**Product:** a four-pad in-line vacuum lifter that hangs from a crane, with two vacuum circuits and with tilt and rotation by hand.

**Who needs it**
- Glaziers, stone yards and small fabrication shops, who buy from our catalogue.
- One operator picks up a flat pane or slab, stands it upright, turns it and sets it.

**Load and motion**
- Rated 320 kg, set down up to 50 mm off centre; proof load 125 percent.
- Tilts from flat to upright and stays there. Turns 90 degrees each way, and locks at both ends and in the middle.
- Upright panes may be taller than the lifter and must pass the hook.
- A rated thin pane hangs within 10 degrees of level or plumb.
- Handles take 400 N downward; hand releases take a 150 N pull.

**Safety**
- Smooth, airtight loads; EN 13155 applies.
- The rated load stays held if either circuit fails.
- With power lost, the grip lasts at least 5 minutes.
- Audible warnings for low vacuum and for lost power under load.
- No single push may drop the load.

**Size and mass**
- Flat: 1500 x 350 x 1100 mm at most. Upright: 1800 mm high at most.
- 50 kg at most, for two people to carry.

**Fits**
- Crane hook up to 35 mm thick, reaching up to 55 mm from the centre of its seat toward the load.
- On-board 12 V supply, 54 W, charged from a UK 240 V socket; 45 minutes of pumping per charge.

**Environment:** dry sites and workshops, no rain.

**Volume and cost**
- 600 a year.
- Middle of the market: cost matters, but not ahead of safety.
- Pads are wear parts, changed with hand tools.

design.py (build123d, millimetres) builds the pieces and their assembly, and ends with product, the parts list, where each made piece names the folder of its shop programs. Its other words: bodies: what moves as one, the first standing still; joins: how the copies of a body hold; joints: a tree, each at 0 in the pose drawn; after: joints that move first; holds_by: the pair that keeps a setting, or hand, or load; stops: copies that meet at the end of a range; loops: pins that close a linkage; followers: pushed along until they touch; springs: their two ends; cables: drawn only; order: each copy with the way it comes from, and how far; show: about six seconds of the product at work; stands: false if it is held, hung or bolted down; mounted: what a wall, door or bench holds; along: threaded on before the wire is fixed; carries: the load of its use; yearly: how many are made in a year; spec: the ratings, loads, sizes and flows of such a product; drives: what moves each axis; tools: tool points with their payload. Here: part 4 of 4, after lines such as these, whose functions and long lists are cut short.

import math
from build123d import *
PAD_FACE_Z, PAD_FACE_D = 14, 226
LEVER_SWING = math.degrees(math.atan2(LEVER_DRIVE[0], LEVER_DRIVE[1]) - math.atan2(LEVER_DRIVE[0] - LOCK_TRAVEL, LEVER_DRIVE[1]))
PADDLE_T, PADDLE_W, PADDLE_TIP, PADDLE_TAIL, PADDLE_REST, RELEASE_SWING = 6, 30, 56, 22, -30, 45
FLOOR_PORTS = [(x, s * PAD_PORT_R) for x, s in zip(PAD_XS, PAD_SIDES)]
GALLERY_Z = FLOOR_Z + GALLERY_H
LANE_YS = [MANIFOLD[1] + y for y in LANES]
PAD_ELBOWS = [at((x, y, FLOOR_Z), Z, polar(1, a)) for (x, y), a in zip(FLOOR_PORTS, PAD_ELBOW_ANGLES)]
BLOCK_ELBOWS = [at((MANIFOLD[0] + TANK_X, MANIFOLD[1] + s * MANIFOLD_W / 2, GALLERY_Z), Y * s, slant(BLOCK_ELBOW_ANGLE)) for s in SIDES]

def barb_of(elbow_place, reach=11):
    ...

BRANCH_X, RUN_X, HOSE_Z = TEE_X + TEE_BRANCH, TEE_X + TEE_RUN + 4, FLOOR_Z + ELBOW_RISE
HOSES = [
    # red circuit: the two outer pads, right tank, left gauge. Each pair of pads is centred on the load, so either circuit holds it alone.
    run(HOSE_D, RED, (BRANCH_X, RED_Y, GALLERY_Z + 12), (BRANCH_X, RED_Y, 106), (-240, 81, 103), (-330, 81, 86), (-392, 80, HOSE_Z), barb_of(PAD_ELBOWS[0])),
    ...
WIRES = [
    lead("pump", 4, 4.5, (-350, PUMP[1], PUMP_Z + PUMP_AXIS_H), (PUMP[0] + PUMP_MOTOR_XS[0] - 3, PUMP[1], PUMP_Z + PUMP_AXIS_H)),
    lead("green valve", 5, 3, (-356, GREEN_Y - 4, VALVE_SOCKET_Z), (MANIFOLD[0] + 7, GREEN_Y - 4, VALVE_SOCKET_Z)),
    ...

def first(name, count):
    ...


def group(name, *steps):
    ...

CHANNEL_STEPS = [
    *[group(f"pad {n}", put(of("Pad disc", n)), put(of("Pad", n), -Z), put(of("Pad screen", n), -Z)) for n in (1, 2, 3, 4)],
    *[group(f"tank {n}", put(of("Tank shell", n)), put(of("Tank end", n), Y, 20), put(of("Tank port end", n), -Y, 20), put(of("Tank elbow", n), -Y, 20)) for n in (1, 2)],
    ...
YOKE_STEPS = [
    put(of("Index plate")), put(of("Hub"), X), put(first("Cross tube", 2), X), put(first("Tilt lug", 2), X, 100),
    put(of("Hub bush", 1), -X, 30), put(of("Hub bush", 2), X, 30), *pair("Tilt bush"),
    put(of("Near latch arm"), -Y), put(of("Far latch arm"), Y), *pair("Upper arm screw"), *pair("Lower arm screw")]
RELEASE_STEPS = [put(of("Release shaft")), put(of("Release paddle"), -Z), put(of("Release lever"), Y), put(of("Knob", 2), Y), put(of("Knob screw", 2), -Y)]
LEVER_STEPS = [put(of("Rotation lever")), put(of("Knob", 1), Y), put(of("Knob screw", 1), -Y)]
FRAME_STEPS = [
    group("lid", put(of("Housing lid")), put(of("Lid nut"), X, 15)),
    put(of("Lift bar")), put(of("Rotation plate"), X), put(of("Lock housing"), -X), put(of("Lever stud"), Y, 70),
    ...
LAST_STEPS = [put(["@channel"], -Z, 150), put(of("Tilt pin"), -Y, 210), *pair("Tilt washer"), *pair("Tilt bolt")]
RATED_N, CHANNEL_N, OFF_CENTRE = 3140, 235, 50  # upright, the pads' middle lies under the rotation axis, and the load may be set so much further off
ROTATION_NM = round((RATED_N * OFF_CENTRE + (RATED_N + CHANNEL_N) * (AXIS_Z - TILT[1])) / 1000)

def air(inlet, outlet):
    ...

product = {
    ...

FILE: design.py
    # Rails. Battery, 12 V 7 Ah: 20 A fuse - white cable, 1.5 mm2 - 8 A thermal breaker - board J1. The charger feeds it at 0.75 A, through the connector and a 3 A fuse.
    # Pump, 4 A running and 14.5 A at a start or stall: 16 A relay K3, 30 A plugs, lead "pump". The breaker rides through a start and trips on a stall.
    # Switched 12 V, 1 A: from fuse F1 and the power button, for the other buttons, the valves and the battery gauge.
    # Held 12 V, 0.1 A: from F1 through the latching relay K1, from apply until release, whatever the power button does. It feeds the vacuum switches.
    # Control valves, 0.2 A a coil: the apply button and relay K2 (enable and release together). Blow-off valve, 0.2 A: K2.
    # Vacuum switches: either starts the pump at -58 kPa; either sounds the low-vacuum buzzer and puts out the lamp at -54.
    # Alarm, 9 V 10 mA: from the battery in the tray, through K1 and the rest contact of K4, which drops when the held rail falls under 11 V.
    # Each lead is named for its socket, and its plug is keyed to it by series and number of ways. Neither axis has a motor.
    "cables": HOSES + WIRES,
    "order": [group("channel", *CHANNEL_STEPS), group("yoke", *YOKE_STEPS), group("release lever", *RELEASE_STEPS), group("rotation lever", *LEVER_STEPS), *FRAME_STEPS, *LAST_STEPS],
    "show": [{"move": {"pump": 1440}, "seconds": 0.4, "steady": True},
             {"light": True, "seconds": 0.2},
             {"move": {"tilt": 90}, "seconds": 1.4},
             {"move": {"rotation lever": LEVER_SWING}, "seconds": 0.3},
             {"move": {"rotation": 90}, "seconds": 1},
             {"move": {"rotation": -90}, "seconds": 1.5},
             {"move": {"rotation": 0}, "seconds": 0.9},
             {"move": {"rotation lever": 0}, "seconds": 0.2},
             {"move": {"release lever": RELEASE_SWING}, "seconds": 0.3},
             {"move": {"tilt": 0}, "seconds": 1.2},
             {"move": {"release lever": 0}, "seconds": 0.2}],
    "tools": [{"on": "Pad channel-1", "at": [0, 0, 0], "payload_kg": 320}],
    "carries": [{"on": first("Pad disc", 4), "newtons": RATED_N}],  # the vacuum under the rubber draws on the discs
    "stands": False,
    "mounted": ["Lift spool-1"],  # it hangs in the crane's hook or sling
    "spec": {"size": [1318, 305, 950], "grams": 43500, "volts": 12, "watts": 54,
             "loads": [{"joint": "rotation", "newton_metres": ROTATION_NM}, {"joint": "rotation lever", "newtons": 150}, {"joint": "release lever", "newtons": 150},
                       {"on": "Handle bar-1", "newtons": 400, "way": [0, 0, -1]}],
             "flows": [*[air((x, y, PAD_FACE_Z + 3), barb_of(place, 3)) for (x, y), place in zip(FLOOR_PORTS, PAD_ELBOWS)],
                       *[air((BRANCH_X, y, GALLERY_Z), barb_of(place, 0)) for y, place in zip(LANE_YS, BLOCK_ELBOWS)]]},
}
